**Background**

A construction-toy maker sells sets on its own 8 mm building system. Builders aged ten and up want a working warehouse truck that drives, picks up a pallet and stacks it. We need a remote control forklift building kit in the style of a reach truck, with a pallet and crate.

The maker has a toolroom, moulding, decorating, electronics assembly and packing. Outside suppliers cover metal pressings, castings, turned parts, rubber, cord, motors and batteries.

**Goals**

- 20,000 kits a year.
- Carry 150 g besides pallet and crate, from the floor to at least 250 mm, within 30 s.
- Raise the forks to at least 160 mm while the truck stays under 350 mm high, to work below a shelf.
- Tip the forks back at least 10° and hold them there.
- Drive at 0.2 m/s or more, and turn round within a 500 mm circle.
- Not tip over with the load fully raised on a level floor.
- Run 15 minutes on a charge.

**Constraints**

- Parked size at most 320 mm long with forks, 150 mm wide and 350 mm high. Mass at most 1.5 kg.
- Hard, level floors indoors.
- System interfaces: 8 mm pitch; pin holes 4.9 mm; cross axles 4.7 mm across with 1.8 mm arms; studs 4.88 mm by 1.7 mm high; plates 3.2 mm and bricks 9.6 mm high.
- It uses the range's 2.4 GHz handset and its charging lead: 8.4 V, 0.3 A, barrel plug 3.5 × 1.35 mm. Nominal supply is 7.4 V.
- EN 71 and EN 62115 apply. A child will drive every motion against its end and hold the button, and nothing may break or overheat.
- Built by hand, and able to be taken apart again.
- Works cost at most €45 a boxed kit, including its share of tooling.

The designer's answer:

### What the brief loads

I size the drive for 1.5 kg plus 150 g, about 16 N on the floor. I estimate the carriage at 77 g and the forks with pallet and crate at 144 g. With the payload, 0.37 kg or 3.6 N hangs on the carriage cord. An inner mast of about 125 g brings the mast cord to 4.9 N before friction.

Cost settles the construction. The truck needs some 120 moulded shapes. At an assumed €15,000 a tool, that is €90 a kit in the first year if this kit pays alone. So the structure is made of general system elements that other kits can share, and there are no large body shells.

### Getting high from under a shelf

| Option | At the brief's limits | Result |
|---|---|---|
| One fixed mast | Forks reach 187 mm in a 315 mm mast, so about 222 mm in 350 mm | Misses 250 mm |
| Two masts tied 2:1 by cord | Forks at 160 mm lift the mast 75 mm, to 390 mm | Misses the shelf |
| Two masts, a winch for each motion | 187 mm with the mast closed, 299 mm fully raised | Chosen |
| Two fixed rear wheels driven at different speeds | The truck pivots on the rear axle and drags all four rollers sideways | Rejected |
| One steered and driven rear wheel set | The truck pivots near the rollers and drags at most one pair far sideways | Chosen |
| Fork tilt by a fifth motor | Adds a motor, lead and bridge | Rejected on cost |
| Fork tilt by a finger wheel | Adds a worm and a gear | Chosen |

The carriage travels 176 mm and the inner mast 112 mm. At the bottom the tines' tops are 10.7 mm above the floor. The pallet deck's underside is at 12.8 mm, so they enter with 2.1 mm to spare.

### Two winches that leave each other alone

The carriage cord starts at an anchor on the chassis. It passes under a sheave on the inner mast, over one head pulley, under two carriage sheaves, over the other head pulley and down to its reel. When the mast rises, the reel's fall grows as much as the anchor's fall shrinks, so the carriage keeps its place in the mast.

That reel is 18 mm. At 16 rpm on two falls it gives 7.8 mm/s, or 23 s for the full travel. With a 10 mm reel, reaching 250 mm would take 29 s even with the mast rising at the same time, which leaves almost nothing for the load.

The mast hangs on a single fall and loses more to friction, so its reel is 10 mm. It gives 15.5 N against about 7 N. An 18 mm reel would give 8.8 N, too little margin for a dry worm.

The mast's top sheave carries twice the cord pull, 31 N at the motor's limit with a dry worm. On an axle spanning the outer posts, 96 mm between centres, bending would reach about 100 MPa, above acetal's yield. I hang it between two cheeks 16 mm apart, where the stress is about 16 MPa, or 27 MPa with a greased worm.

With a greased worm at the current limit, the head axle carries 32 N at each pulley, 14 mm inboard of its support in the post. Alone it would see about 65 MPa, close to yield, so two beams brace it; where they end, 8 mm inboard of that support, about 35 MPa remains. Guards stand 0.3 mm off the rims, half a cord, to keep a slack cord in place.

### Guiding the masts

Carriage shoes of 8.0 mm run in 8.6 mm slots between the inner posts' beams. Hooks on the inner mast carry 7.6 mm shoes behind a one-piece guide rail. The carriage shoes sit 64 mm apart, so their play lets the fork tips drop about 1.2 mm (0.6 × 124 / 64).

### Driving and turning

Twin 46 mm tyres stand either side of a 36-tooth bevel wheel under a turntable. A 12-tooth pinion drives it, for 0.26 m/s unloaded. A 20:1 worm would crawl at 0.04 m/s.

The turntable swings 90° each way to a stop. Pivoting about the front roller axle, with the second pair of rollers dragged sideways, the rear corners sweep 2 × √(63² + 196²) = 412 mm. With 45° of lock the circle would be about 580 mm.

The travel motor stands on the chassis above the steering axis, so no lead twists. The price is that a 90° steer rolls the wheels by 30°, and the truck creeps about 12 mm.

### Four motors, one current limit

Any plug fits any port, so every bridge has the same 0.32 A limit (0.15 V across 0.47 Ω). The controller stops a motor held there for half a second. The upper ends and the steering need no limit switches. At the bottom a cord only goes slack, so its winch runs on and winds it the wrong way round. Forces below are at that limit, with worms running dry.

| Axis | Gearing | Needed | Available |
|---|---|---|---|
| Travel | 3:1 bevel | 0.04 N m (16 N × 0.1 drag × 23 mm) | 0.09 N m |
| Steering | 36:1 worm | 0.10 N m (8 N × 0.8 × 16 mm) | 0.19 N m |
| Carriage | 20:1 worm, two falls | 3.6 N | 19 N |
| Inner mast | 20:1 worm, one fall | about 7 N | 15.5 N |

Three axes take a medium motor; the mast takes the large one. Module 1 gears put the winch worms 16 mm from their wheels and the steering worm 24 mm from the turntable, both on the 8 mm lattice. The worms are also the brakes; travel has no worm and no brake, which a level floor allows. Their lead is 1 in 12, so they hold while friction stays above about 0.08.

### Tilting by hand

The finger wheel turns a worm, a 20-tooth gear and a crank, and links push the fork frame. Just under three turns cover level to 16° back.

### Materials and moulds

| Pieces | Material | Process and what it asks |
|---|---|---|
| Beams, frames, forks | ABS | Injection moulded, parted through the middle; 0.6° draft both ways; slides for side holes |
| Flat and curved panels | ABS | Injection moulded; cored to a 1.1 mm skin or 1.5 mm wall |
| Plates, tiles, bricks | ABS | Injection moulded with hollow undersides |
| Reels, pulleys, sheaves | ABS | Mould halves form barrel or groove; slides form faces and bore |
| Pins, cross axles, shoes, gear wheels | Acetal | Injection moulded; axles parted along their length |
| Worms, bevel pinion | Nylon | Injection moulded; slides form the worm's cross hole |
| Bushes, joiners, connectors | ABS | Injection moulded; slides form the cross holes |
| Lamps | Polycarbonate | Injection moulded, polished cavity |
| Tyres | Natural rubber | Drive tyres pressed, roller tyres injected; bores 2.5% under the hub |
| Motor cases, battery box | ABS | Injection moulded; slides for barbs and pin holes |
| Receiver board | FR4 | Four-layer board, assembled |

ABS shrinks less than acetal, which matters for hole pitch along a 31-hole guide rail. Acetal suits snapping pins and sliding parts. Nylon worms and pinion keep driven gears from running on their own material.

### Bought parts, power and leads

Bought in are the brushed motors, 25:1 planetary reducers, a 550 mAh two-cell pack with protection board and thermistor, sockets, plugs, cord and screws. Charging is cut off below 0 and above 45 °C.

Four flat leads run inside the body from the box to the motors. Each passes a slot 5.2 × 1.5 mm, and a crimped stop 6.6 × 2.6 mm behind it takes any pull off the solder tags.

### Building it and getting back in

1. Lay the right side wall flat. Pin on the battery box, drive unit, floor and winches, plug in the leads, and add the motor cover.
2. Close with the left wall, then add the outriggers.
3. Build the carriage into the inner mast, lower it between the posts and fit the top sheave.
4. Reeve the cords and run each axis to both ends.
5. Add panels, guard, pallet and crate.

The charging socket opens upward in the cab. The box's screws enter from below, and the drive unit shuts the box in against the right wall, so changing the pack means undoing the build back to step 1.

### Against the brief

The model below still lacks the slack-cord switches; they must be in it before release.

- **Lift height:** met, 299 mm with forks level, for 250 mm asked.
- **Lift below a shelf:** met, 187 mm at 315 mm truck height (at least 160 mm, under 350 mm).
- **Lift time with 150 g:** to be tested. About 18 s to 250 mm with both winches running; about 32 s one after the other, which would miss, so both must run together. Whether the range's handset can command both at once is to be checked; if it can't, the receiver must start both on one command.
- **Tilt:** range met, 16° against 10°. Holding under vibration to be tested.
- **Speed:** to be tested. 0.26 m/s free, about 0.22 m/s with the assumed drag.
- **Turning circle:** met in geometry, 412 mm in a 500 mm circle. The pull against the dragged rollers is to be tested.
- **Tipping forward at rest:** met on estimated masses. Load, pallet and crate give about 0.12 N m about the front rollers at full tilt. The chassis would give 0.5 N m even if its centre were only 60 mm behind them. Tipping while braking or turning is to be tested.
- **Running time:** met on nominal capacity, about 26 minutes with all four motors at their limit (0.55 Ah / 1.28 A), where 15 are needed.
- **Size:** met. 283 mm long at full tilt, 136 mm wide, 315 mm high (at most 320, 150 and 350 mm).
- **Mass:** 1.3 kg estimated; to be weighed.
- **System interfaces and charging lead:** met as drawn, with 8 mm pitch, 4.9 mm holes, 4.7 × 1.8 mm axles, 4.88 × 1.7 mm studs, 3.2 mm plates, 9.6 mm bricks and a jack for the 3.5 × 1.35 mm plug.
- **Handset:** radio link to be tested.
- **Safe lowering, under EN 71:** missed. A carriage or mast that sticks and then frees itself can drop on a child's fingers.
- **The rest of EN 71, EN 62115 and stalled motors:** to be tested.
- **Hand building and dismantling:** to be tested. The structure pins, presses and snaps together, but some axles must be pushed through several holes that each grip with 10 to 15 N: the drive axle and the finger wheel's through four, the one that joins the forks to their tilt links through six. That is up to 90 N, so an easier fit for these axles must be worked out for a ten-year-old's hands.
- **Works cost:** not costed. The €90 for tools alone would miss €45 if this kit paid for them in one year, so their share over other kits and years must be settled, and parts and packing costed, before release. Shared elements, hand tilt and the absence of position sensors serve it.
- **20,000 kits a year:** not shown; mould cavities, press hours and packing time are to be worked out.

Known trade-offs: the mast does not reach forward as a full-size reach truck's does. The steering does not centre itself. One hazard is no trade-off and stays open: carriage and mast come down by their own weight, so a tight slide can leave a cord slack. If the slide then frees itself, the load drops, perhaps onto a child's fingers. A slack-cord switch on each winch must stop it paying out and have it take up the slack, here and at the bottom; the carriage cord's must also stop the mast's winch, because lowering the mast with the forks on a shelf slackens that cord too. This costs two switches and their leads. Still to be worked out are a sprung feeler on each cord's run down to its reel, light enough for the cord of an empty carriage to hold it back, and the switches' way into the receiver. All four ports are taken, but each motor lead has two idle cores that might carry the signal. Ground clearance is 3.1 mm, which rules out carpet.

design.py (build123d, millimetres) builds the pieces and their assembly, and ends with product, the parts list, where each made piece names the folder of its shop programs. Its other words: bodies: what moves as one, the first standing still; joins: how the copies of a body hold; joints: a tree, each at 0 in the pose drawn; holds_by: the pair that keeps a setting, or hand, or load; stops: copies that meet at the end of a range; loops: pins that close a linkage; couples: gears, screws, belts and cables; rolls: how it runs on the floor; cables: drawn only; order: each copy with the way it comes from, and how far; show: about six seconds of the product at work; along: threaded on before the wire is fixed; carries: the load of its use; yearly: how many are made in a year; spec: the ratings, loads, sizes and flows of such a product; drives: what moves each axis; tools: tool points with their payload; unit: two parts of one bought reducer or screw. Part 1 of 3:

FILE: design.py
"""Remote-controlled reach truck, built from moulded elements of the 8 mm beam-and-pin system."""

import math
from contextlib import contextmanager
from functools import cache

from build123d import *


# ---------------------------------------------------------------- the building system
PITCH = 8.0
GAP = 0.1  # each element stands back so far from the edge of its cell
THICK = PITCH - 2 * GAP  # a beam, along its holes
HALF = THICK / 2
WIDE = 7.4  # a beam, across its holes
THIN = 3.9  # a half beam
HOLE = 4.9  # system pin hole; also the bearing of a cross axle
MOUTH, MOUTH_DEEP = 6.2, 0.8  # takes a pin's collar or lip
SEAT = HALF - MOUTH_DEEP
RECESS = 0.6
AXLE, ARM = 4.7, 1.8  # system cross axle
GRIP, SOCKET_GRIP = 0.01, 0.02  # a side, at the waist of a cross hole and the floor of a cross socket, for 10 to 15 N along the axle; the system's moulds hold 0.01
PIN, PIN_BORE, PIN_COLLAR, PIN_SLIT, PRONG = 4.92, 3.2, 6.0, 1.1, 6.3
PIN_LIP, LIP_WIDE = 5.5, 2.6
ROLLER_PIN = 5.5  # the barrel that a roller runs on
STUD, STUD_HIGH = 4.88, 1.7  # system stud
PLATE, BRICK = 3.2, 9.6
BRICK_WALL, BRICK_TOP = 1.5, 1.2
TUBE, TUBE_BORE, POST = 6.5, 4.6, 3.2  # what grips the studs under a plate
PANEL_SKIN, SHELL_WALL = 1.1, 1.5
DRAFT = 0.6
SLOPE = math.tan(math.radians(DRAFT))
NARROWING = 0.04  # what the draft takes from a window's side between face and parting
SHOE = 8.0  # slides in the 8.6 mm slot between two beams
HOOK_SHOE = 7.6  # slides in the 8.2 mm slot between the guide rail and the winch decks

# ---------------------------------------------------------------- gears, wheels and winches
MODULE, PRESSURE_ANGLE, BACKLASH = 1.0, 20, 0.15
WORM_RADIUS, WORM_TURNS, WORM_THINNER = 6.0, 5, 0.1
WORM_WHEEL, TURNTABLE_TEETH, KNOB_TEETH = 20, 36, 12
BEVEL_PINION, BEVEL_WHEEL, BEVEL_FACE = 12, 36, 5.0
TURNTABLE_BORE, TURNTABLE_BOSS = 24.0, 23.7
STEER_LUG_WIDE, STEER_LUG_HIGH, STEER_LUG_TO = 4.0, 2.0, 13.8
ROLLER_HUB, ROLLER = 11.0, 14.0
DRIVE_HUB, DRIVE_TYRE = 37.0, 46.0
TYRE_STRETCH = 0.025
DRUM, DRUM_FLANGE = 10.0, 11.6
REEL, REEL_FLANGE, REEL_BARREL, REEL_WIDE, REEL_WALL, REEL_EYE = 18.0, 23.0, 5.0, 7.2, 1.3, 1.2  # a layer holds eight turns, and the lift winds six
SMALL_REEL, SMALL_REEL_BARREL, SMALL_REEL_WIDE = 10.0, 3.8, 6.4  # for the mast, which hangs on one fall; a layer holds six turns, and the mast winds three and a half
SMALL_REEL_EYE_AT = (SMALL_REEL + REEL_EYE) / 2 + 0.2
PULLEY, PULLEY_GROOVE, SHEAVE, SHEAVE_GROOVE = 23.6, 21.0, 13.0, 9.4
CORD, LEAD, LEAD_CORES = 0.6, 1.2, 4
KEEPER_GAP, KEEPER_THICK = CORD / 2, 1.3  # over every rim, so that a slack cord cannot leave its groove or barrel

# ---------------------------------------------------------------- motors and battery box, their insides
MOTOR_SIDE, MOTOR_CORNER, MOTOR_BORE, MOTOR_END = 23.8, 5.0, 21.4, 1.5
MEDIUM_LONG, LARGE_LONG, LARGE_HUMP = 48.0, 56.0, 8.0
DOWEL, DOWEL_AT, DOWEL_LONG = 2.0, 8.8, 3.0
TAB_AT, TAB_ASIDE, TAB_THICK, TAB_WIDE, TAB_LONG = 11.2, 6.35, 1.3, 4.2, 9.0  # the nose's two tabs, which snap over barbs on the case
TAB_WINDOW, TAB_CATCH, BARB = (1.4, 2.2), -11.4, 0.55
TAB_FLOOR = TAB_AT - TAB_THICK / 2 - 0.05
KEY_ANGLE, KEY_WIDE, KEY_TO = 68, 2.0, 11.4  # the keys that hold the reducer's ring against turning
OUTPUT, OUTPUT_FLANGE, OUTPUT_BACK = 7.3, 9.0, 6.5
REDUCER_FRONT, REDUCER_BACK, REDUCER_PLATE, REDUCTION = 6.8, 14.5, 1.2, 25
CAN, CAN_FLATS, MEDIUM_CAN, LARGE_CAN = 20.4, 15.4, 25.0, 32.0  # sizes 130 and 180, the largest of their catalogue sizes
CAN_BOSS, CAN_TAIL, CAN_TAGS = (6.15, 1.5), (10.0, 2.0), (6.3, 3.2)
CAN_RIB, CAN_RIBS_AT, CAN_SEAT, CAN_CRUSH = 1.4, 4.5, 8.0, 0.05
LEAD_AT, LEAD_STOP = 6.5, (6.6, 2.6, 1.2)
MOTOR_RPM = 320  # at the output, 7.4 V
MEDIUM, LARGE = dict(stall=0.09, idle_amps=0.07, stall_amps=0.7), dict(stall=0.15, idle_amps=0.1, stall_amps=1.1)  # N m at the output
CHANNELS = {"mast": (LARGE, "C"), "travel": (MEDIUM, "A"), "steer": (MEDIUM, "D"), "lift": (MEDIUM, "B")}  # for each port in turn: its motor and its bridge
SHUNT, TRIP_VOLTS = 0.47, 0.15  # the same limit of 0.32 A at every port, so that no motor in any of them breaks anything at a stop
BOX_LONG, BOX_WIDE, BOX_HIGH, BOX_WALL = 63.8, 31.8, 31.8, 1.5
BOX_SEAM = BOX_HIGH - THICK
EAR_LOW, EAR_FOOT, EAR_ROOT = 16.0, 20.0, 14.0  # at both ends the lid reaches down over the box
BOX_PINS, BOX_SCREWS = 24.0, 23.0
CELL = (37.5, 25.5, 14.6)  # the whole pack at its largest, with its board folded on the end
BOARD, BOARD_AT, BOARD_HOLE = (58.0, 27.6, 1.6), 19.0, 2.4  # the sockets' pins stay clear of a swollen cell
PORTS = [(x, y) for x in (-16, 16) for y in (-8, 8)]
RIDGES = [(x + math.copysign(PITCH / 2, x), y) for x, y in PORTS]
RIDGE, CONTACT_PITCH, PLUG_HIGH = (3.0, 10.4, 3.0), 2.54, 2 * PLATE  # the system's stacking plug: two studs and a contact ridge
JACK, JACK_NOSE, JACK_BORE, JACK_PIN = (7.6, 6.0), 5.4, 3.7, 1.3  # for a 3.5 x 1.35 barrel plug
CHARGE_AT, LAMP_AT = (0, 10), (0, -6.2)  # the jack is in the lid's top, where the cab leaves it open
CELL_PADS = {"plus": (24.5, 5.5), "minus": (24.5, -5.5), "thermistor": (24.5, -9.5)}
BUTTON, BUTTON_FLANGE, BUTTON_FLOAT = 6.6, 9.0, 0.35  # with this float under the lid, no tolerance holds the switch down
BUTTON_SEAT = BOX_HIGH - 2.3 - BUTTON_FLOAT
SWITCH, SWITCH_KEY, SWITCH_TRAVEL = (2.5, 3.0, 1.2), 1.5, 0.4

# ---------------------------------------------------------------- the truck
FLOOR = ROLLER / 2  # level 0 of the lattice
TILT = 10  # forks, tipped back
SEAT_LEAN = 9
PIVOT, TILT_SHAFT = (0, 2, 25), (0, 5, 21)
TILT_ARM, TILT_CRANK, TILT_LINK = 6 * PITCH, 2 * PITCH, 4 * PITCH
STEER_AT = 19  # row of the steering axis
LIFT_RANGE, MAST_STROKE, STEER_RANGE = (-120, 56), 112, 90
PAYLOAD = 0.15  # kg
PALLET_AHEAD = 5.0  # from the heels of the forks

ABS, POM, NYLON, PC, RUBBER = "ABS", "acetal (POM)", "PA6", "PC", "rubber NR"
X, Y, Z = Vector(1, 0, 0), Vector(0, 1, 0), Vector(0, 0, 1)
LOW = (Align.CENTER, Align.CENTER, Align.MIN)
ELEMENTS = {}


def element(material, ports=(), **bought):
    """Enters an element in the catalogue. ports: (kind, point) for its holes (round, cross, pocket) and along its pegs (pin, shank, axle, stud)."""
    def enter(make):
        ELEMENTS[make.__name__[5:].replace("_", " ")] = dict(make=cache(make), material=material, ports=list(ports), bought=bought)
        return make
    return enter


def peg(kind, first, last):
    """A peg along x that fills the cells first to last."""
    return [(kind, (x, 0, 0)) for x in range(round(first * PITCH) - 2, round(last * PITCH) + 3, 2)]


def bores(kind, *cells):
    return [(kind, (a * PITCH, 0, 0)) for a in cells]


# ---------------------------------------------------------------- features that the elements share
def cross(more=0.0):
    with BuildSketch() as section:
        Rectangle(AXLE + 2, ARM + 2 * more)
        Rectangle(ARM + 2 * more, AXLE + 2)
        Circle(AXLE / 2 + more, mode=Mode.INTERSECT)
    return section.sketch


@cache
def cross_core(deep, grip=SOCKET_GRIP):
    """A cross socket that grips at z = 0 and opens toward z = deep."""
    with BuildPart() as core:
        with BuildSketch(Plane.XY.offset(deep)):
            add(cross(deep * SLOPE - grip))
        extrude(amount=-deep, taper=DRAFT)
    return core.part


@cache
def cross_hole(half=PITCH / 2, grip=GRIP):
    with BuildPart() as hole:
        add(cross_core(half, grip))
        mirror(about=Plane.XY)
    return hole.part


@cache
def pin_hole(thick=THICK, over=0.2):
    """The system pin hole along z, drafted from its middle, with a mouth at each face."""
    seat, end = thick / 2 - MOUTH_DEEP, thick / 2 + over
    upper = [(HOLE / 2 + seat * SLOPE, seat), (MOUTH / 2, seat), (MOUTH / 2 + (end - seat) * SLOPE, end), (0, end)]
    with BuildPart() as hole:
        with BuildSketch(Plane.XZ):
            Polygon(*[(r, -z) for r, z in reversed(upper)], (HOLE / 2, 0), *upper, align=None)
        revolve(axis=Axis.Z)
    return hole.part


@cache
def side_hole(through=False):
    """A pin hole that one core forms from +z; it runs out at the seat of the pin's lip, or right through."""
    inner, end = (HALF if through else SEAT) + 0.1, HALF + 0.2
    with BuildPart() as hole:
        with BuildSketch(Plane.XZ):
            Polygon((0, -inner), (HOLE / 2, -inner), (HOLE / 2 + (SEAT + inner) * SLOPE, SEAT), (MOUTH / 2, SEAT), (MOUTH / 2 + SLOPE, end), (0, end), align=None)
        revolve(axis=Axis.Z)
    return hole.part


def opening(sketch, half=PITCH / 2):
    """A window through both mould halves, narrowest at the parting."""
    with BuildPart() as window:
        with BuildSketch(Plane.XY.offset(half)):
            add(sketch)
        extrude(amount=-half, taper=DRAFT)
        mirror(about=Plane.XY)
    return window.part


@cache
def lip_groove():
    """Room for a pin's lip behind a side hole that opens toward +x."""
    with BuildSketch() as groove:
        with Locations((-SEAT - 0.6 + NARROWING, 0)):
            Rectangle(1.2, MOUTH)
    return opening(groove.sketch)


@cache
def waist_recess():
    """The hourglass between two holes, in both faces."""
    with BuildPart() as recess:
        with BuildSketch(Plane.XY.offset(-PITCH / 2)):
            Rectangle(3.6, WIDE - 1.9)
            with GridLocations(PITCH, 0, 2, 1):
                Circle(3.5, mode=Mode.SUBTRACT)
        extrude(amount=RECESS + GAP, taper=2)
        mirror(about=Plane.XY)
    return recess.part


@cache
def tube_recess():
    """The slots on both sides of a side hole's tube, in both faces."""
    with BuildPart() as recess:
        with BuildSketch(Plane.XY.offset(-PITCH / 2)):
            with GridLocations(5.6, 0, 2, 1):
                Rectangle(2, 4.2)
        extrude(amount=RECESS + GAP, taper=2)
        mirror(about=Plane.XY)
    return recess.part


@cache
def end_round():
    """Rounds an end that points to +x about y."""
    with BuildPart() as corners:
        with BuildSketch(Plane.XZ):
            Rectangle(4.1, 9, align=(Align.MIN, Align.CENTER))
            Circle(HALF, mode=Mode.SUBTRACT)
        extrude(amount=4, both=True)
    return corners.part


def turned(outline):
    """A body of revolution about x, from its outline (x, radius)."""
    with BuildPart() as body:
        with BuildSketch():
            Polygon((outline[0][0], 0), (outline[-1][0], 0), *reversed(outline), align=None)
        revolve(axis=Axis.X)
    return body.part


def both_ways(half):
    return [(-x, r) for x, r in reversed(half) if x] + half


def facing(point, way):
    """The place of a hole or stud whose axis points that way."""
    return Location(Plane(point, x_dir=Z if abs(way.Z) < 0.5 else X, z_dir=way))


# ---------------------------------------------------------------- beams, blocks and frames
# One letter a cell: o pin hole and + cross hole through the face; y pin hole and X, Y cross hole through the side;
# < > ^ v pin hole that opens to that side; - no hole.
SIDE_WAYS = {"y": (Y, -Y), "Y": (Y, -Y), "X": (X, -X), "^": (Y,), "v": (-Y,), "<": (-X,), ">": (X,)}
FORK_BEAM = ("o",) * 4 + ("o" * 10,)
HANGER = "oooooooo+o+"
L_BEAM, KEYED_ANGLE = ("o", "o", "ooo"), ("o", "o", "+oo")
HOOK = ("o",) * 4 + ("oo+",)
GUIDE_RAIL, RAIL_RIB = "o" * 27 + "yoyo", (16 * PITCH, 0.3, 2.4)
THRUST_BLOCK, YOKE, AXLE_BLOCK = "yyo", "ooyoo", "+YY"
BRACKET = (" X", "oo")
FRAME = ("o^o^o^o^o^o", *("<         >",) * 3, "ovovovovovo")
TURNTABLE_FRAME = ("oo^ooooo^oo", *("<         >",) * 3, "oovooooovoo")
WHEEL_FORK = ("ooyyyoo", *("o     o",) * 3, "<     >")
RAIL, CHEEK, BEARING_BLOCK, CROSS_BLOCK, CROSS_BLOCK_3 = "yyoyoyoyy", "yoooy", "yoo", "+y", "oYo"
SHORT_LEVER, LEVER, CRANK, LONG_LEVER, SLAT, BRACE = "++", "+o+", "+o+o", "+o+ooo+", "+" + "-" * 12 + "+", "+oooo+"


def alternate(n):
    return ("oy" * n)[:n]


def sill(n):
    return "y" + "o" * (n - 2) + "y"


def cells_of(pattern):
    rows = (pattern,) if isinstance(pattern, str) else pattern
    return {(a, b): code for b, row in enumerate(reversed(rows)) for a, code in enumerate(row) if code != " "}


def holes(pattern):
    return [("cross" if code in "+XY" else "round", (a * PITCH, b * PITCH, 0)) for (a, b), code in cells_of(pattern).items() if code != "-"]


def is_end(cells, cell):
    return sum((cell[0] + u, cell[1] + v) in cells for u, v in ((1, 0), (0, 1), (-1, 0), (0, -1))) == 1


def drilled(pattern, thick=THICK):
    """A flat element with one hole in each cell of the pattern."""
    cells = cells_of(pattern)
    at = {cell: Vector(*cell) * PITCH for cell in cells}
    beside = {(a, b): [(u, v) for u, v in ((1, 0), (0, 1), (-1, 0), (0, -1)) if (a + u, b + v) in cells] for a, b in cells}
    sided = [cell for cell in cells if cells[cell] in SIDE_WAYS]
    ends = [cell for cell in sided if is_end(cells, cell)]
    wide = THICK if sided else WIDE
    pairs = [((a, b), (a + u, b + v), 90 * v) for a, b in cells for u, v in beside[a, b] if u + v > 0]
    with BuildSketch() as outline:
        with Locations([at[cell] for cell in cells if len(beside[cell]) != 2 or beside[cell][0][0] + beside[cell][1][0]]):
            Circle(wide / 2)
        for first, second, angle in pairs:
            with Locations((at[first] + at[second]) / 2):
                Rectangle(PITCH, wide, rotation=angle)
        for cell in ends:
            with Locations(at[cell]):
                Rectangle(wide, wide)
    face = outline.face()
    with BuildPart() as body:
        extrude(Face(face.outer_wire()), amount=thick / 2, dir=Z, taper=DRAFT)
        mirror(about=Plane.XY)
        for window in face.inner_wires():
            add(opening(Face(window)), mode=Mode.SUBTRACT)
        for cell in ends:
            add(end_round().moved(Location(Plane(at[cell], x_dir=-Vector(*beside[cell][0]), z_dir=Z))), mode=Mode.SUBTRACT)
        cuts = []
        for cell, code in cells.items():
            way = SIDE_WAYS.get(code, (Z,))[0]
            tool = cross_hole() if code in "+XY" else pin_hole(thick) if code in "oy" else side_hole(cell in ends)
            cuts += [tool.moved(facing(at[cell], way))] if code != "-" else []
        add(cuts, mode=Mode.SUBTRACT)
        cuts = [lip_groove().moved(Location(Plane(at[cell], x_dir=SIDE_WAYS[cells[cell]][0], z_dir=Z))) for cell in sided if cells[cell] in "<>^v" and cell not in ends]
        if thick == THICK:
            cuts += [waist_recess().moved(Location((at[first] + at[second]) / 2, angle)) for first, second, angle in pairs if first not in sided and second not in sided]
            cuts += [tube_recess().moved(Location(at[cell], 90 * (cells[cell] in "<>X"))) for cell in sided if cell not in ends]
        if cuts:
            add(cuts, mode=Mode.SUBTRACT)
    return body.part


@element(ABS, holes("o" * 2))
def make_beam_2():
    return drilled("o" * 2)


@element(ABS, holes("o" * 3))
def make_beam_3():
    return drilled("o" * 3)


@element(ABS, holes("o" * 4))
def make_beam_4():
    return drilled("o" * 4)


@element(ABS, holes("o" * 5))
def make_beam_5():
    return drilled("o" * 5)


@element(ABS, holes("o" * 7))
def make_beam_7():
    return drilled("o" * 7)


@element(ABS, holes("o" * 8))
def make_beam_8():
    return drilled("o" * 8)


@element(ABS, holes("o" * 9))
def make_beam_9():
    return drilled("o" * 9)


@element(ABS, holes("o" * 11))
def make_beam_11():
    return drilled("o" * 11)


@element(ABS, holes("o" * 12))
def make_beam_12():
    return drilled("o" * 12)


@element(ABS, holes("o" * 13))
def make_beam_13():
    return drilled("o" * 13)


@element(ABS, holes("o" * 15))
def make_beam_15():
    return drilled("o" * 15)


@element(ABS, holes(alternate(3)))
def make_cross_beam_3():
    return drilled(alternate(3))


@element(ABS, holes(alternate(5)))
def make_cross_beam_5():
    return drilled(alternate(5))


@element(ABS, holes(alternate(7)))
def make_cross_beam_7():
    return drilled(alternate(7))


@element(ABS, holes(alternate(11)))
def make_cross_beam_11():
    return drilled(alternate(11))


@element(ABS, holes(alternate(13)))
def make_cross_beam_13():
    return drilled(alternate(13))


@element(ABS, holes(alternate(15)))
def make_cross_beam_15():
    return drilled(alternate(15))


@element(ABS, holes(sill(11)))
def make_sill_11():
    return drilled(sill(11))


@element(ABS, holes(sill(15)))
def make_sill_15():
    return drilled(sill(15))


@element(ABS, holes(RAIL))
def make_rail():
    return drilled(RAIL)


@element(ABS, holes(CHEEK))
def make_cheek():
    return drilled(CHEEK)


def keepers(rim, wide):
    """Two arcs that stand just clear of a rim, on the x axis."""
    with BuildSketch() as arcs:
        Circle(rim / 2 + KEEPER_GAP + KEEPER_THICK)
        Circle(rim / 2 + KEEPER_GAP, mode=Mode.SUBTRACT)
        Rectangle(2 * rim, wide, mode=Mode.INTERSECT)
    return arcs.sketch


@element(ABS, holes(CHEEK))
def make_reel_cheek():  # its two fingers reach over both flanges of a reel
    with BuildPart() as cheek:
        add(drilled(CHEEK))
        with BuildSketch(Plane.XY.offset(HALF)):
            with Locations((2 * PITCH, 0)):
                add(keepers(REEL_FLANGE, 6))
        extrude(amount=GAP + (PITCH + REEL_WIDE) / 2, taper=DRAFT)
    return cheek.part


@element(ABS, holes(GUIDE_RAIL))
def make_guide_rail():  # the inner mast's foot runs on the rib, its hooks on the unbroken back
    long, high, wide = RAIL_RIB
    with BuildPart() as rail:
        add(drilled(GUIDE_RAIL))
        with BuildSketch():
            with Locations((0, -HALF)):
                Polygon((0, 0.2), (2, -high), (long - 2, -high), (long, 0.2), align=None)
        extrude(amount=wide / 2, both=True, taper=DRAFT)
    return rail.part


@element(ABS, holes(THRUST_BLOCK))
def make_thrust_block():
    return drilled(THRUST_BLOCK)


@element(ABS, holes(YOKE))
def make_yoke():
    return drilled(YOKE)


@element(ABS, holes(HOOK))
def make_hook():
    return drilled(HOOK)


@element(ABS, holes(BEARING_BLOCK))
def make_bearing_block():
    return drilled(BEARING_BLOCK)


@element(ABS, holes(CROSS_BLOCK))
def make_cross_block():
    return drilled(CROSS_BLOCK)


@element(ABS, holes(AXLE_BLOCK))
def make_axle_block():
    return drilled(AXLE_BLOCK)


@element(ABS, holes(CROSS_BLOCK_3))
def make_cross_block_3():
    return drilled(CROSS_BLOCK_3)


@element(ABS, holes(SHORT_LEVER))
def make_short_lever():
    return drilled(SHORT_LEVER)


@element(ABS, holes(LEVER))
def make_lever():
    return drilled(LEVER)


@element(ABS, holes(CRANK))
def make_crank():
    return drilled(CRANK)


@element(ABS, holes(HANGER))
def make_hanger():
    return drilled(HANGER)


@element(ABS, holes(L_BEAM))
def make_angle_beam():
    return drilled(L_BEAM)


@element(ABS, holes(KEYED_ANGLE))
def make_keyed_angle():
    return drilled(KEYED_ANGLE)


@element(ABS, holes(FORK_BEAM))
def make_fork():
    return drilled(FORK_BEAM)


@element(ABS, holes(BRACKET))
def make_bracket():
    return drilled(BRACKET)


@element(ABS, holes(FRAME))
def make_frame():
    return drilled(FRAME)


@element(ABS, holes(WHEEL_FORK))
def make_wheel_fork():
    return drilled(WHEEL_FORK)


@element(ABS, holes(BRACE))
def make_brace():
    return drilled(BRACE, THIN)


@element(ABS, holes(LONG_LEVER))
def make_thin_lever():
    return drilled(LONG_LEVER, THIN)


@element(ABS, holes(SLAT))
def make_slat():
    return drilled(SLAT, THIN)


@element(ABS, holes(TURNTABLE_FRAME))
def make_turntable_frame():
    with BuildSketch() as bore:
        Circle(TURNTABLE_BORE / 2 + NARROWING)
    with BuildPart() as frame:
        with BuildSketch():
            with Locations((5 * PITCH, 2 * PITCH)):
                Circle(TURNTABLE_BORE / 2 + 2)
                Rectangle(4 * PITCH, 3 * PITCH + 1.6, mode=Mode.INTERSECT)
        extrude(amount=HALF, both=True, taper=DRAFT)
        add(drilled(TURNTABLE_FRAME))
        with Locations((5 * PITCH, 2 * PITCH)):
            add(opening(bore.sketch), mode=Mode.SUBTRACT)
        with BuildSketch(Plane((5 * PITCH, 2 * PITCH, HALF))):  # the gear's lug runs in this rebate, whose ends stop the steering
            Circle(STEER_LUG_TO + 0.3)
            with Locations((0, -STEER_LUG_WIDE / 2 - PITCH)):
                Rectangle(4 * PITCH, 2 * PITCH, mode=Mode.SUBTRACT)
        extrude(amount=-STEER_LUG_HIGH, taper=DRAFT, mode=Mode.SUBTRACT)
    return frame.part


# ---------------------------------------------------------------- flat panels
PANEL_LONG = 11
PANEL_END = (PANEL_LONG - 1) * PITCH


def panel_pattern(wide):
    return ("<o" + "^" * 7 + "o>", *("<         >",) * (wide - 2), "<o" + "v" * 7 + "o>")


def panel_hollow(wide):
    """The room under a panel's skin: between its rails, and the slots behind its end bars."""
    across = (wide - 1) * PITCH
    with BuildPart() as room:
        with BuildSketch(Plane.XY.offset(-PITCH / 2)):
            with Locations((PANEL_END / 2, across / 2)):
                Rectangle(PANEL_END - 2 * SEAT + 0.1, across + PITCH + 1)
            with Locations((PANEL_END / 2, 0), (PANEL_END / 2, across)):
                SlotCenterToCenter(PANEL_END - 2 * PITCH, WIDE, mode=Mode.SUBTRACT)
            with Locations((PANEL_END / 2, -2.5), (PANEL_END / 2, across + 2.5)):
                Rectangle(PANEL_END - 2 * PITCH, 5, mode=Mode.SUBTRACT)
            with Locations((PANEL_END / 2, across / 2)):
                Rectangle(PANEL_END - 3 * PITCH, across - 2 * SEAT + 0.1)
        extrude(amount=PITCH / 2 + HALF - PANEL_SKIN, taper=DRAFT)
    return room.part


def panel(wide):
    across, cells = (wide - 1) * PITCH, cells_of(panel_pattern(wide))
    with BuildPart() as body:
        with BuildSketch():
            with Locations((PANEL_END / 2, across / 2)):
                Rectangle(PANEL_END + THICK, across + THICK)
        extrude(amount=HALF, both=True, taper=DRAFT)
        add(panel_hollow(wide), mode=Mode.SUBTRACT)
        with BuildSketch(Plane.YZ.offset(-PITCH / 2)) as ends:  # the end bars are round on the hollow side
            with Locations((across / 2, -2.5)):
                Rectangle(across + PITCH + 1, 5)
            with Locations((across / 2, 0)):
                SlotCenterToCenter(across, THICK + 0.1, mode=Mode.SUBTRACT)
        bar = extrude(ends.sketch, amount=PITCH, mode=Mode.SUBTRACT)
        mirror(bar, about=Plane.YZ.offset(PANEL_END / 2), mode=Mode.SUBTRACT)
        add([(pin_hole() if code == "o" else side_hole()).moved(facing(Vector(*cell) * PITCH, SIDE_WAYS.get(code, (Z,))[0])) for cell, code in cells.items()], mode=Mode.SUBTRACT)
        with BuildSketch(Plane.XY.offset(-HALF)):  # steps between the corner eyes and the rails
            with Locations((PANEL_END / 2, across / 2)), GridLocations(PANEL_END - 3 * PITCH + 1, across, 2, 2):
                Rectangle(1.2, PITCH + 1)
        extrude(amount=RECESS, mode=Mode.SUBTRACT)
        if wide > 3:
            with BuildSketch(Plane.XY.offset(HALF)):  # styling lines in the skin
                with Locations((PANEL_END / 2, across / 2)):
                    with GridLocations(PANEL_END - 22, 18, 2, 2):
                        Rectangle(14, 0.6)
                    with GridLocations(PANEL_END - 8.6, 15.6, 2, 2):
                        Rectangle(0.6, 3)
            extrude(amount=-0.2, mode=Mode.SUBTRACT)
    return body.part


@element(ABS, holes(panel_pattern(3)))
def make_panel_3x11():
    return panel(3)


@element(ABS, holes(panel_pattern(5)))
def make_panel_5x11():
    return panel(5)


# ---------------------------------------------------------------- curved panels
# They lie along x and bulge toward +z from z = 0, the face of the beam that carries them.
# rows: x, where the flat ends in y, where the curve ends in y, and the z at which it ends. plan: the outline seen along z. rim: seen along y.
# rebate: from where to where in x a step runs along the straight edge. dimple: the round mark in the skin.
CORNER = dict(high=15.8, rows=[(-6, 4, 19.9, 0), (54, 4, 19.9, 0)], sockets=[(0, 0), (32, 0)], eyes=[(8, 15), (40, 15)], rebate=(-5, 8),
              plan=[(-3.9, -3.9), (51.9, -3.9), (51.9, 22), (-3.9, 22)])
SKIRT_EDGE = [(-7, 12.4, 12.3), (2.5, 14, 10.9), (12, 15.6, 9.2), (19, 17.2, 6.6), (24.4, 18.2, 4.3)]
SKIRT = dict(high=15.8, rows=[(-16, 4, 19.9, 0), (46, 4, 19.9, 0)], sockets=[(0, 0), (32, 0)], eyes=[(32, 15)], rebate=(27, 45), dimple=(32, 1),
             plan=[(-11.9, -3.9), (43.9, -3.9), (43.9, 22), (24.6, 22), *[(x, y) for x, y, _ in reversed(SKIRT_EDGE)], (-11.9, 3)],
             rim=[(-16, SKIRT_EDGE[0][2]), *[(x, z) for x, _, z in SKIRT_EDGE], (25.4, 0), (46, 0)])
FAIRING = dict(high=15.8, rows=[(-38, 3, 21.5, 0), (56, 0.5, 7, 9)], sockets=[(0, 0), (32, 0)], eyes=[(-24, 13)],
               plan=[(-35, -3.9), (47, -3.9), (51.9, 1), (46, 12), (-27, 24), (-35, 15)])
EYE, DIMPLE, REBATE = 7.2, (3.2, 0.2), (1.4, 0.4)
COWL = dict(high=10.4, rows=[(-14, -2, 7, 0), (32, 3, 10.5, 0)], sockets=[(0, 0)], eyes=[], dimple=(3, -1.5),
            plan=[(-11.5, -6.5), (6, -4), (24, 2), (29, 7), (29, 12), (-11.5, 12)])


def bulge(shape, less):
    """The solid under a curved panel's outer face, or, less the wall, under its inner one."""
    with BuildPart() as solid:
        for x, flat, edge, rim in shape["rows"]:
            top, side, low = shape["high"] - less, edge - less, rim - 1.5
            with BuildSketch(Plane.YZ.offset(x)):
                with BuildLine():
                    Polyline((side, low), (side, -3), (-12, -3), (-12, top), (flat, top))
                    Bezier((flat, top), (side, top), (side, low), weights=[1, math.sqrt(0.5), 1])
                make_face()
        loft(ruled=True)
    return solid.part


def under_rim(shape):
    rim = shape.get("rim", [(x, z) for x, *_, z in shape["rows"]])
    with BuildPart() as below:
        with BuildSketch(Plane.XZ):
            Polygon((rim[0][0], -4), (rim[-1][0], -4), *reversed(rim), align=None)
        extrude(amount=30, both=True)
    return below.part


def eye_mouth():
    """The outer half of the pin hole in a curved panel, which runs out in a scallop."""
    with BuildPart() as mouth:
        with BuildSketch(Plane.XZ):
            Polygon((0, 2), (HOLE / 2, 2), (HOLE / 2 + 0.08, 5.5), (EYE / 2, 5.5), (EYE / 2 + 0.35, 18), (0, 18), align=None)
        revolve(axis=Axis.Z)
    return mouth.part


def curved_panel(shape, hand=1):
    with BuildPart() as bosses:
        with BuildSketch():
            with Locations(shape["sockets"]):
                Circle(3.5)
            if shape["eyes"]:
                with Locations(shape["eyes"]):
                    Circle(EYE / 2 + 1.1)
        extrude(amount=shape["high"] + 1, taper=-2 * DRAFT)
        add(bulge(shape, SHELL_WALL / 2), mode=Mode.INTERSECT)
    with BuildPart() as body:
        add(bulge(shape, 0))
        add(bulge(shape, SHELL_WALL), mode=Mode.SUBTRACT)
        add(under_rim(shape), mode=Mode.SUBTRACT)
        add(bosses.part)
        with BuildSketch(Plane.XY.offset(-1)):
            Polygon(*shape["plan"], align=None)
        extrude(amount=shape["high"] + 2, taper=DRAFT, mode=Mode.INTERSECT)
        with BuildSketch():  # cross sockets for the axle pins
            with Locations(shape["sockets"]):
                add(cross(PITCH * SLOPE - SOCKET_GRIP))
        extrude(amount=shape["high"] - SHELL_WALL - 0.6, taper=DRAFT, mode=Mode.SUBTRACT)
        for x, y in shape["eyes"]:
            with Locations((x, y)):
                add(eye_mouth(), mode=Mode.SUBTRACT)
                Cylinder(HOLE / 2, 4, mode=Mode.SUBTRACT)
        if "rebate" in shape:
            start, end = shape["rebate"]
            with Locations(((start + end) / 2, -HALF, shape["high"])):
                Box(end - start, 2 * REBATE[0], 2 * REBATE[1], mode=Mode.SUBTRACT)
        if "dimple" in shape:
            with Locations((*shape["dimple"], shape["high"])):
                Cylinder(DIMPLE[0] / 2, 2 * DIMPLE[1], mode=Mode.SUBTRACT)
        if hand < 0:
            mirror(about=Plane.XZ, mode=Mode.REPLACE)
    return body.part


def sockets(shape):
    return [("cross", (x, y, 3.9)) for x, y in shape["sockets"]]


@element(ABS, sockets(CORNER))
def make_left_corner_panel():
    return curved_panel(CORNER)


@element(ABS, sockets(CORNER))
def make_right_corner_panel():
    return curved_panel(CORNER, -1)


@element(ABS, sockets(SKIRT))
def make_left_skirt_panel():
    return curved_panel(SKIRT)


@element(ABS, sockets(SKIRT))
def make_right_skirt_panel():
    return curved_panel(SKIRT, -1)


@element(ABS, sockets(FAIRING))
def make_left_fairing():
    return curved_panel(FAIRING)


@element(ABS, sockets(FAIRING))
def make_right_fairing():
    return curved_panel(FAIRING, -1)


@element(ABS, sockets(COWL))
def make_left_cowl():
    return curved_panel(COWL)


@element(ABS, sockets(COWL))
def make_right_cowl():
    return curved_panel(COWL, -1)


FIN_LUGS = 3 * PITCH
FIN_SOCKETS = [(X * PITCH / 2, -X), (X * (FIN_LUGS - PITCH / 2), X)]


def fin(plan):
    """A blade with a rib along its edge and two lugs that are threaded on a post."""
    with BuildPart() as body:
        with BuildSketch():
            Polygon(*plan, align=None)
        extrude(amount=1, both=True)
        with BuildSketch():
            with Locations((13, 5.5)):
                Rectangle(48, 2.8)
        extrude(amount=HALF, both=True, taper=DRAFT)
        with Locations((0, 0), (FIN_LUGS, 0)):
            add(turned(both_ways([(HALF, HALF)])))
            with Locations((0, 4)):
                Box(THICK - 1, 2, 3)
        add([cross_core(PITCH).moved(facing(at, way)) for at, way in FIN_SOCKETS], mode=Mode.SUBTRACT)
    return body.part


@element(ABS, bores("cross", 0, 3))
def make_narrow_fin():
    return fin([(-27, 4.6), (24, 4.6), (24, 8), (-27, 21)])


@element(ABS, bores("cross", 0, 3))
def make_wide_fin():
    return fin([(-27, 4.6), (35, 4.6), (35, 16), (30, 26), (-27, 33)])


# ---------------------------------------------------------------- pins and axles, along x
PIN_TIP = [(-HALF, PIN / 2 - 0.05), (-HALF + 0.47, PIN_LIP / 2), (-SEAT - 0.05, PIN / 2)]  # a ramp on and a ramp off
PIN_HALF = [*PIN_TIP, (SEAT + 0.05, PIN / 2), (SEAT + 0.08, PIN_COLLAR / 2)]


def turned_back(outline, cell):
    return [(cell * PITCH - x, r) for x, r in reversed(outline)]


def pin_core(long):
    """The core that bores a pin from its tip at x = 0 toward +x."""
    return turned([(-1, PIN_BORE / 2), (long, PIN_BORE / 2 - (long + 1) * SLOPE)])


@cache
def prong_cut():
    """Parts a tip at x = 0 into two prongs, and leaves a lip only on the back of each, which the hole can press in."""
    with BuildPart() as cut:
        with Locations((0, 0, LIP_WIDE / 2)):
            Box(2, 8, 3, align=LOW)
        mirror(about=Plane.XY)
        add(turned([(-2, PIN / 2), (2, PIN / 2)]), mode=Mode.SUBTRACT)
        Box(2 * PRONG, PIN_SLIT, 8)
    return cut.part


def slit_pin(outline, bored, tips):
    """bored: (x of an end, depth, +1 or -1) for each core. tips: x of the ends that snap."""
    with BuildPart() as body:
        add(turned(outline))
        for x, deep, way in bored:
            add(pin_core(deep).moved(Location((x, 0, 0), 90 - 90 * way)), mode=Mode.SUBTRACT)
        with Locations([(x, 0, 0) for x in tips]):
            add(prong_cut(), mode=Mode.SUBTRACT)
    return body.part


def through_bore(cells):
    long = cells * PITCH - 2 * GAP
    return [(-HALF, long / 2, 1), (long - HALF, long / 2, -1)]


HALF_PIN_BORE = through_bore(1 + (STUD_HIGH + GAP) / PITCH)
AXLE_PIN_BORE = [(-HALF, 6.6, 1)]


@element(POM, peg("pin", 0, 1))
def make_pin():
    return slit_pin([*PIN_HALF, *turned_back(PIN_HALF, 1)], through_bore(2), [-HALF, PITCH + HALF])


@element(POM, peg("pin", 0, 0) + peg("shank", 1, 1) + peg("pin", 2, 2))
def make_long_pin():
    shank = [(PITCH - SEAT - 0.08, PIN_COLLAR / 2), (PITCH - SEAT - 0.05, HOLE / 2 + SOCKET_GRIP), (PITCH + SEAT, HOLE / 2 + SOCKET_GRIP), (PITCH + HALF, PIN / 2)]
    return slit_pin([*PIN_HALF, *shank, *turned_back(PIN_TIP, 2)], through_bore(3), [-HALF, 2 * PITCH + HALF])


@element(POM, peg("pin", 0, 0) + peg("pin", 2, 2))
def make_roller_pin():
    half = [*PIN_HALF[:-1], (SEAT + 0.08, ROLLER_PIN / 2)]
    return slit_pin([*half, *turned_back(half, 2)], through_bore(3), [-HALF, 2 * PITCH + HALF])


@element(POM, peg("pin", 0, 0) + [("stud", (PITCH / 2, 0, 0))])
def make_half_pin():
    stud = [(PITCH / 2, PIN_COLLAR / 2), (PITCH / 2, STUD / 2), (PITCH / 2 + STUD_HIGH, STUD / 2)]
    return slit_pin([*PIN_HALF, *stud], HALF_PIN_BORE, [-HALF])


@element(POM, peg("pin", 0, 0) + peg("axle", 1, 1))
def make_axle_pin():
    with BuildPart() as body:
        add(slit_pin([*PIN_HALF, (PITCH / 2, PIN_COLLAR / 2)], AXLE_PIN_BORE, [-HALF]))
        add(axle(1, 1))
    return body.part


def axle(cells, start=0):
    """A cross axle with a lead-in at each free end."""
    first, last = start * PITCH - (PITCH / 2 if start else HALF), (start + cells - 1) * PITCH + HALF
    with BuildPart() as body:
        with BuildSketch(Plane.YZ.offset(first)):
            add(cross())
        extrude(amount=last - first)
        add(turned([(first, AXLE / 2 + (0.1 if start else -0.4)), (first + 0.5, AXLE / 2 + 0.1), (last - 0.5, AXLE / 2 + 0.1), (last, AXLE / 2 - 0.4)]), mode=Mode.INTERSECT)
    return body.part


@element(POM, peg("axle", 0, 1))
def make_axle_2():
    return axle(2)


@element(POM, peg("axle", 0, 2))
def make_axle_3():
    return axle(3)


@element(POM, peg("axle", 0, 3))
def make_axle_4():
    return axle(4)


@element(POM, peg("axle", 0, 4))
def make_axle_5():
    return axle(5)


@element(POM, peg("axle", 0, 5))
def make_axle_6():
    return axle(6)


@element(POM, peg("axle", 0, 6))
def make_axle_7():
    return axle(7)


@element(POM, peg("axle", 0, 7))
def make_axle_8():
    return axle(8)


@element(POM, peg("axle", 0, 8))
def make_axle_9():
    return axle(9)


@element(POM, peg("axle", 0, 10))
def make_axle_11():
    return axle(11)


@element(POM, peg("axle", 0, 11))
def make_axle_12():
    return axle(12)


@element(POM, peg("axle", 0, 12))
def make_axle_13():
    return axle(13)


@element(POM, peg("axle", 0, 31))
def make_axle_32():
    return axle(32)


@element(POM, peg("axle", 0, 4.5))
def make_stop_axle():
    with BuildPart() as body:
        add(axle(5.5))
        add(turned([(-HALF - 0.2, PIN_COLLAR / 2), (-SEAT - 0.15, PIN_COLLAR / 2)]))
    return body.part


# ---------------------------------------------------------------- bushes and connectors, along x
def sleeve(half, bore="cross"):
    """A turned outline, the same both ways, with a cross hole, a pin hole or a plain bearing through it."""
    end = half[-1][0] + GAP
    with BuildPart() as body:
        add(turned(both_ways(half)))
        if bore == "plain":
            add(turned(both_ways([(0, HOLE / 2), (end, HOLE / 2 + end * SLOPE)])), mode=Mode.SUBTRACT)
        else:
            add((cross_hole(end) if bore == "cross" else pin_hole()).rotate(Axis.Y, 90), mode=Mode.SUBTRACT)
    return body.part


@element(ABS, bores("cross", 0))
def make_bush():
    return sleeve([(2.2, 3.3), (2.6, WIDE / 2), (HALF, WIDE / 2)])


@element(ABS, bores("cross", 0))
def make_half_bush():
    return sleeve([(0, 3.3), (0.8, WIDE / 2), (THIN / 2 - 0.05, WIDE / 2)])


@element(ABS, bores("cross", -0.5, 0.5))
def make_joiner():
    with BuildPart() as joiner:
        add(turned(both_ways([(PITCH - GAP - 0.3, WIDE / 2), (PITCH - GAP, WIDE / 2 - 0.3)])))
        add(cross_hole(PITCH, SOCKET_GRIP).rotate(Axis.Y, 90), mode=Mode.SUBTRACT)
        with Locations([Location((s * 0.9, 0, s * 2.0), X, 90 - 90 * s) for s in (1, -1)]):  # two windows let the waist give
            Box(1.2, 3.6, 2, align=LOW, mode=Mode.SUBTRACT)
    return joiner.part


@element(ABS, bores("round", 0))
def make_spacer():
    return sleeve([(HALF, THICK / 2)], "round")


@element(POM, bores("round", 0))
def make_guide_shoe():
    return sleeve([(HALF - 0.4, SHOE / 2), (HALF, SHOE / 2 - 0.2)], "round")


@element(POM, bores("cross", 0))
def make_hook_shoe():
    return sleeve([(HALF - 0.4, HOOK_SHOE / 2), (HALF, HOOK_SHOE / 2 - 0.2)])


STRUT_HALF = 1.5 * PITCH - GAP


@element(ABS, bores("cross", 0))
def make_strut_barrel():
    collar = [(STRUT_HALF - x, r) for x, r in ((4, 3.4), (4, HALF), (2.6, HALF), (2, 3.5), (1.4, HALF), (0, HALF))]
    with BuildPart() as body:
        add(turned([(-STRUT_HALF, 3.4), *collar]))
        add(cross_hole(STRUT_HALF + GAP).rotate(Axis.Y, 90), mode=Mode.SUBTRACT)
    return body.part


def connector(ways):
    """An eye along z with a cross socket each of these ways."""
    with BuildPart() as body:
        with BuildSketch():
            Circle(HALF)
        extrude(amount=HALF, both=True, taper=DRAFT)
        for way in ways:
            add(turned([(0.5, 3.4), (HALF, 3.4), (HALF + 0.5, WIDE / 2), (PITCH + HALF, WIDE / 2)]).rotate(Axis.Z, 90 - 90 * way))
            add(cross_core(PITCH).moved(facing(X * way * PITCH / 2, X * way)), mode=Mode.SUBTRACT)
        add(pin_hole(), mode=Mode.SUBTRACT)
    return body.part


@element(ABS, bores("round", 0) + bores("cross", 1))
def make_eye_connector():
    return connector([1])


@element(ABS, bores("round", 0) + bores("cross", -1, 1))
def make_line_connector():
    return connector([1, -1])


def elbow_groove():
    with BuildPart() as groove:
        with BuildSketch(Plane.XZ):
            with Locations((-PITCH, 0)):
                Polygon((-1.9, -4.2), (1.9, -4.2), (1.6, 1.8), (-1.6, 1.8), align=None)
        revolve(axis=Axis.Z, revolution_arc=64)
    return groove.part.rotate(Axis.Z, 13).moved(Location((PITCH, PITCH, 0)))


@element(ABS, [("cross", (1.5 * PITCH, 0, 0)), ("cross", (0, 1.5 * PITCH, 0))])
def make_elbow():
    with BuildPart() as body:
        with BuildSketch(Plane.YZ.offset(PITCH)):
            Circle(WIDE / 2)
        revolve(axis=Axis((PITCH, PITCH, 0), -Z), revolution_arc=90)
        for way in (X, Y):
            with Locations(facing(way * PITCH, way)):
                Cylinder(WIDE / 2, PITCH - GAP, align=LOW)
                add(cross_core(PITCH), mode=Mode.SUBTRACT)
        add(elbow_groove(), mode=Mode.SUBTRACT)
    return body.part


# ---------------------------------------------------------------- gears
def toothed(teeth, phase=0.5):
    """An involute outline; with phase 0.5 a gap lies on each axis."""
    pitch, angle = MODULE * teeth / 2, math.radians(PRESSURE_ANGLE)
    base, tip, root = pitch * math.cos(angle), pitch + 0.9 * MODULE, pitch - 1.25 * MODULE
    foot = max(base, root + 0.2)

    def point(r, n, side):
        roll = math.acos(min(base / r, 1))
        half = (math.pi * MODULE / 2 - BACKLASH) / (2 * pitch) + math.tan(angle) - angle - math.tan(roll) + roll
        turn = (n + phase) * math.tau / teeth + side * half
        return r * math.cos(turn), r * math.sin(turn)

    with BuildSketch() as outline:
        with BuildLine():
            for n in range(teeth):
                for side in (-1, 1):
                    Line(point(root, n, side), point(foot, n, side))
                    ThreePointArc(point(foot, n, side), point(pitch, n, side), point(tip, n, side))
                Line(point(tip, n, -1), point(tip, n, 1))
                Line(point(root, n, 1), point(root, n + 1, -1))
        make_face()
    return outline.sketch


def ring_groove(inner, outer, floor, top):
    with BuildPart() as groove:
        with BuildSketch(Plane.XZ):
            Polygon((inner + 0.1, floor), (outer - 0.1, floor), (outer, top), (inner, top), align=None)
        revolve(axis=Axis.Z)
    return groove.part


@element(POM, bores("cross", 0))
def make_gear_20():
    with BuildPart() as gear:
        extrude(toothed(WORM_WHEEL), amount=3, both=True)
        with BuildSketch():
            Circle(WIDE / 2 + 0.1)
        extrude(amount=HALF, both=True, taper=DRAFT)
        web = add(ring_groove(WIDE / 2, 7.2, 1, 4), mode=Mode.SUBTRACT)
        mirror(web, about=Plane.XY, mode=Mode.SUBTRACT)
        add(cross_hole(), mode=Mode.SUBTRACT)
    return gear.part


@element(POM, bores("cross", 0))
def make_finger_wheel():
    with BuildPart() as gear:
        extrude(toothed(KNOB_TEETH, 0), amount=HALF, both=True)
        add(turned(both_ways([(1.5, 7.2), (HALF, 5.2)])).rotate(Axis.Y, 90), mode=Mode.INTERSECT)
        add(cross_hole(), mode=Mode.SUBTRACT)
    return gear.part


WORM_HALF, WORM_HUB = 1.5 * PITCH - GAP, 4.5


@element(NYLON, bores("cross", 0))
def make_worm():  # single start, right hand, along x; its crest is at +y in the middle
    lead, slope = math.pi * MODULE, math.tan(math.radians(PRESSURE_ANGLE))
    tip, root = WORM_RADIUS + 0.9 * MODULE, WORM_RADIUS - 1.2 * MODULE

    def point(r, side):
        turn = side * math.tau / lead * (lead / 4 - WORM_THINNER / 2 - (r - WORM_RADIUS) * slope)
        return r * math.cos(turn), r * math.sin(turn)

    with BuildSketch() as section:
        with BuildLine():
            ThreePointArc(point(tip, -1), (tip, 0), point(tip, 1))
            ThreePointArc(point(root, 1), (-root, 0), point(root, -1))
            for side in (-1, 1):
                Spline([point(root + (tip - root) * k / 6, side) for k in range(7)])
        make_face()
    turn = Solid.extrude_linear_with_rotation(section.face(), (0, 0, 0), (0, 0, lead), 360)
    half = WORM_TURNS * lead / 2
    with BuildPart() as worm:
        add([turn.moved(Location((0, 0, k * lead))).rotate(Axis((0, 0, 0), (1, 1, 1)), 120) for k in range(-3, 3)])
        add(turned(both_ways([(half - 2.4, tip + 0.3), (half, WORM_HUB)])), mode=Mode.INTERSECT)
        add(turned(both_ways([(WORM_HALF, WORM_HUB)])))
        add(cross_hole(1.5 * PITCH).rotate(Axis.Y, 90), mode=Mode.SUBTRACT)
    return worm.part


BEVEL_INNER = 1 - BEVEL_FACE / math.hypot(BEVEL_PINION * MODULE / 2, BEVEL_WHEEL * MODULE / 2)
PINION_APEX = 3 * PITCH
PINION_HEEL = PINION_APEX - BEVEL_WHEEL * MODULE / 2


@element(NYLON, [("cross", (0, 0, PINION_HEEL))])
def make_bevel_pinion():
    cone = PINION_APEX - PINION_HEEL
    with BuildPart() as gear:
        for size in (1, BEVEL_INNER):
            with BuildSketch(Plane.XY.offset(PINION_APEX - cone * size)):
                add(toothed(BEVEL_PINION, 0).scale(size))
        loft(ruled=True)
        with BuildSketch(Plane.XY.offset(PINION_HEEL)):
            Circle(WIDE / 2 + 0.2)
        extrude(amount=-PINION_HEEL - HALF, taper=DRAFT)
        with Locations((0, 0, PINION_HEEL)):
            add(cross_hole(PINION_HEEL + PITCH / 2), mode=Mode.SUBTRACT)
    return gear.part


@element(POM, bores("cross", 0))
def make_bevel_wheel():
    radius, drop = BEVEL_WHEEL * MODULE / 2, BEVEL_PINION * MODULE / 2
    apex, along = Z * PITCH, Vector(radius, 0, -drop)
    up, slope = along.cross(Y).normalized(), math.tan(math.radians(PRESSURE_ANGLE))
    flank = [(math.pi * MODULE / 4 - BACKLASH - h * slope, h) for h in (-1.6 * MODULE, 0.75 * MODULE)]
    with BuildPart() as tooth:
        for size in (1.1, BEVEL_INNER):
            with BuildSketch(Plane(apex + along * size, x_dir=Y, z_dir=along)):
                Polygon(*[(w * size, h * size) for w, h in flank], *[(-w * size, h * size) for w, h in reversed(flank)], align=None)
        loft(ruled=True)
    heel, toe = (apex + (along - up * 1.25 * MODULE) * size for size in (1.04, BEVEL_INNER - 0.02))
    with BuildPart() as gear:
        with PolarLocations(0, BEVEL_WHEEL, start_angle=180 / BEVEL_WHEEL):
            add(tooth.part)
        Cone(radius + 0.1, radius - 0.1, HALF, align=LOW, mode=Mode.INTERSECT)
        with BuildSketch(Plane.XZ):
            Polygon((0, -HALF), (WIDE / 2 - 0.1, -HALF), (WIDE / 2, -1.2), (heel.X - 0.1, -1.2), (heel.X, 0), (heel.X, heel.Z), (toe.X, toe.Z),
                    (toe.X - 1.5, 0.8), (WIDE / 2, 0.8), (WIDE / 2 - 0.1, HALF), (0, HALF), align=None)
        revolve(axis=Axis.Z)
        add(cross_hole(), mode=Mode.SUBTRACT)
    return gear.part


TURNTABLE_HOLES = [(0, 0), (PITCH, 0), (0, PITCH), (-PITCH, 0), (0, -PITCH)]

@element(POM, [("round", (x, y, 0)) for x, y in TURNTABLE_HOLES])
def make_turntable_gear():  # the boss that runs in the frame lies about z = 0, the teeth above it
    with BuildSketch() as lightening:
        Circle(1.9)
    with BuildPart() as gear:
        with BuildSketch(Plane.XY.offset(PITCH - HALF)):
            add(toothed(TURNTABLE_TEETH))
        extrude(amount=THICK)
        with BuildSketch(Plane.XY.offset(PITCH - HALF)):
            Circle(TURNTABLE_BOSS / 2 + NARROWING)
        extrude(amount=-PITCH, taper=DRAFT)
        with BuildSketch(Plane.XY.offset(PITCH - HALF)):  # the lug that ends the steering's range
            Circle(STEER_LUG_TO)
            Rectangle(STEER_LUG_WIDE, 2 * PITCH, align=(Align.CENTER, Align.MIN), mode=Mode.INTERSECT)
        extrude(amount=-STEER_LUG_HIGH, taper=DRAFT)
        add(ring_groove(12.2, 15.2, PITCH - 2, PITCH + 4), mode=Mode.SUBTRACT)
        with Locations(TURNTABLE_HOLES):
            add(pin_hole(over=PITCH + 0.2), mode=Mode.SUBTRACT)
        with PolarLocations(7.8, 4, start_angle=45):
            add(opening(lightening.sketch, 1.5 * PITCH), mode=Mode.SUBTRACT)
    return gear.part


# ---------------------------------------------------------------- drums, pulleys and wheels
@element(ABS, bores("cross", 0))
def make_drum():
    return sleeve([(HALF - 1.2, DRUM / 2), (HALF - 1, DRUM_FLANGE / 2), (HALF, DRUM_FLANGE / 2)])


@element(ABS, bores("cross", 0))
def make_reel():
    with BuildPart() as reel:
        add(sleeve([(REEL_BARREL / 2, REEL / 2), (REEL_BARREL / 2 + 0.1, REEL_FLANGE / 2), (REEL_WIDE / 2, REEL_FLANGE / 2), (REEL_WIDE / 2, WIDE / 2), (HALF, WIDE / 2)]))
        dish = add(ring_groove(WIDE / 2, REEL / 2 - REEL_WALL, REEL_WALL / 2, REEL_WIDE / 2).rotate(Axis.Y, 90), mode=Mode.SUBTRACT)
        mirror(dish, about=Plane.YZ, mode=Mode.SUBTRACT)
        with Locations((REEL_BARREL / 2 - REEL_EYE / 2 - 0.2, 0, REEL / 2 - 2 * REEL_WALL)):  # the cord's eye; its knot lies in the dish
            Cylinder(REEL_EYE / 2, 3 * REEL_WALL, align=LOW, mode=Mode.SUBTRACT)
    return reel.part


@element(ABS, bores("cross", 0))
def make_small_reel():
    with BuildPart() as reel:
        add(sleeve([(SMALL_REEL_BARREL / 2, SMALL_REEL / 2), (SMALL_REEL_BARREL / 2 + 0.3, REEL_FLANGE / 2), (SMALL_REEL_WIDE / 2, REEL_FLANGE / 2), (SMALL_REEL_WIDE / 2, WIDE / 2), (HALF, WIDE / 2)]))
        with BuildSketch(Plane.YZ):  # an eye for the cord in each flange; its knot lies outside the free one
            with Locations((SMALL_REEL_EYE_AT, 0)):
                Circle(REEL_EYE / 2)
        extrude(amount=HALF, both=True, mode=Mode.SUBTRACT)
    return reel.part


PULLEY_HALF, GROOVE_HALF = THIN / 2 - 0.05, 0.9


def grooved(rim, groove):
    """An idle wheel that runs free on a cross axle."""
    return sleeve([(CORD / 2, groove / 2), (GROOVE_HALF, rim / 2), (PULLEY_HALF, rim / 2)], "plain")


@element(ABS)
def make_pulley():
    with BuildPart() as body:
        add(grooved(PULLEY, PULLEY_GROOVE))
        with BuildSketch(Plane.YZ):
            with PolarLocations(6.5, 6):
                Circle(HOLE / 2)
        extrude(amount=3, both=True, mode=Mode.SUBTRACT)
    return body.part


@element(ABS)
def make_sheave():
    return grooved(SHEAVE, SHEAVE_GROOVE)


@element(ABS, bores("cross", 0))
def make_cord_guard():  # it grips the axle beside a sheave, and reaches over its rim where the cord comes and goes
    wide = 6.2
    with BuildPart() as guard:
        with BuildSketch():
            Circle(SHEAVE / 2 + KEEPER_GAP + KEEPER_THICK)
            Rectangle(2 * SHEAVE, wide, mode=Mode.INTERSECT)
        extrude(amount=PULLEY_HALF)
        with BuildSketch():
            Circle(WIDE / 2)
        extrude(amount=PULLEY_HALF, both=True)
        with BuildSketch(Plane.XY.offset(PULLEY_HALF)):
            add(keepers(SHEAVE, wide))
        extrude(amount=PITCH / 2, taper=DRAFT)
        add(cross_hole(PITCH / 4), mode=Mode.SUBTRACT)
    return guard.part


def tyre(hub, outside, wide, shoulder):
    bore = hub * (1 - TYRE_STRETCH)
    with BuildPart() as body:
        with BuildSketch(Plane.XZ) as section:
            with Locations(((bore + outside) / 4, 0)):
                Rectangle((outside - bore) / 2, wide)
            fillet(section.vertices().group_by(Axis.X)[-1], shoulder)
        revolve(axis=Axis.Z)
    return body.part


@element(ABS)
def make_roller_hub():
    with BuildSketch() as bore:
        Circle(ROLLER_PIN / 2 + 0.1 + NARROWING)
    with BuildPart() as hub:
        with BuildSketch():
            Circle(ROLLER_HUB / 2 + 0.03)
        extrude(amount=HALF - 0.1, both=True, taper=DRAFT)
        add(opening(bore.sketch), mode=Mode.SUBTRACT)
        dish = add(ring_groove(3.8, 4.6, HALF - 0.6, HALF), mode=Mode.SUBTRACT)
        mirror(dish, about=Plane.XY, mode=Mode.SUBTRACT)
    return hub.part


@element(RUBBER)
def make_roller_tyre():
    return tyre(ROLLER_HUB, ROLLER, 6.6, 0.8)


@element(ABS, bores("cross", 0))
def make_drive_hub():
    with BuildPart() as hub:
        with BuildSketch():
            Circle(DRIVE_HUB / 2 + 0.03)
        extrude(amount=HALF, both=True, taper=DRAFT)
        dish = add(ring_groove(WIDE / 2 + 0.2, DRIVE_HUB / 2 - 1.8, 1, 4), mode=Mode.SUBTRACT)
        mirror(dish, about=Plane.XY, mode=Mode.SUBTRACT)
        with PolarLocations(10.5, 6):
            Hole(3.5)
        add(cross_hole(), mode=Mode.SUBTRACT)
    return hub.part


@element(RUBBER)
def make_drive_tyre():
    return tyre(DRIVE_HUB, DRIVE_TYRE, THICK - 0.2, 1.5)


@element(ABS, bores("cross", 0))
def make_steering_wheel():
    with BuildPart() as wheel:
        Torus(10.5, 1.5)
        with BuildSketch():
            with PolarLocations(6.5, 3):
                Rectangle(7.4, 2.4)
        extrude(amount=1, both=True)
        with BuildSketch():
            Circle(WIDE / 2)
        extrude(amount=HALF, both=True, taper=DRAFT)
        add(cross_hole(), mode=Mode.SUBTRACT)
    return wheel.part


# ---------------------------------------------------------------- plates, tiles and bricks; the first stud's cell is at the origin
def field(long, wide, kind, z):
    return [(kind, (a * PITCH, b * PITCH, z)) for a in range(long) for b in range(wide)]


def studded(long, wide, high=PLATE):
    return field(long, wide, "pocket", 0) + field(long, wide, "stud", high)


def underside(long, wide, deep):
    """The hollow under a plate, round the tubes or posts that grip the studs."""
    middle = ((long - 1) * PITCH / 2, (wide - 1) * PITCH / 2)
    with BuildPart() as room:
        with BuildSketch():
            with Locations(middle):
                Rectangle(long * PITCH - 2 * (GAP + BRICK_WALL), wide * PITCH - 2 * (GAP + BRICK_WALL))
        extrude(amount=deep, taper=DRAFT if deep > 3 else 0)
        if long > 1:
            with BuildSketch():
                with Locations(middle), GridLocations(PITCH, PITCH, long - 1, max(wide - 1, 1)):
                    if deep > PLATE:
                        Rectangle(POST, PITCH)
                    else:
                        Circle((TUBE if wide > 1 else POST) / 2)
            extrude(amount=deep, taper=-DRAFT if deep > 3 else 0, mode=Mode.SUBTRACT)
        if wide > 1:
            with BuildSketch():
                with Locations(middle), GridLocations(PITCH, PITCH, long - 1, wide - 1):
                    Circle(TUBE_BORE / 2)
            extrude(amount=deep, taper=DRAFT if deep > 3 else 0)
    return room.part


def plate(long, wide, high=PLATE, studs=True, deep=None):
    with BuildPart() as body:
        with BuildSketch():
            with Locations(((long - 1) * PITCH / 2, (wide - 1) * PITCH / 2)):
                Rectangle(long * PITCH - 2 * GAP, wide * PITCH - 2 * GAP)
        extrude(amount=high, taper=DRAFT)
        chamfer(body.faces().sort_by(Axis.Z)[-1].edges(), 0.2)
        add(underside(long, wide, deep or high - BRICK_TOP), mode=Mode.SUBTRACT)
        if studs:
            with Locations([point for _, point in field(long, wide, "stud", high)]):
                Cylinder(STUD / 2, STUD_HIGH, align=LOW)
    return body.part


@element(ABS, studded(6, 1))
def make_plate_1x6():
    return plate(6, 1)
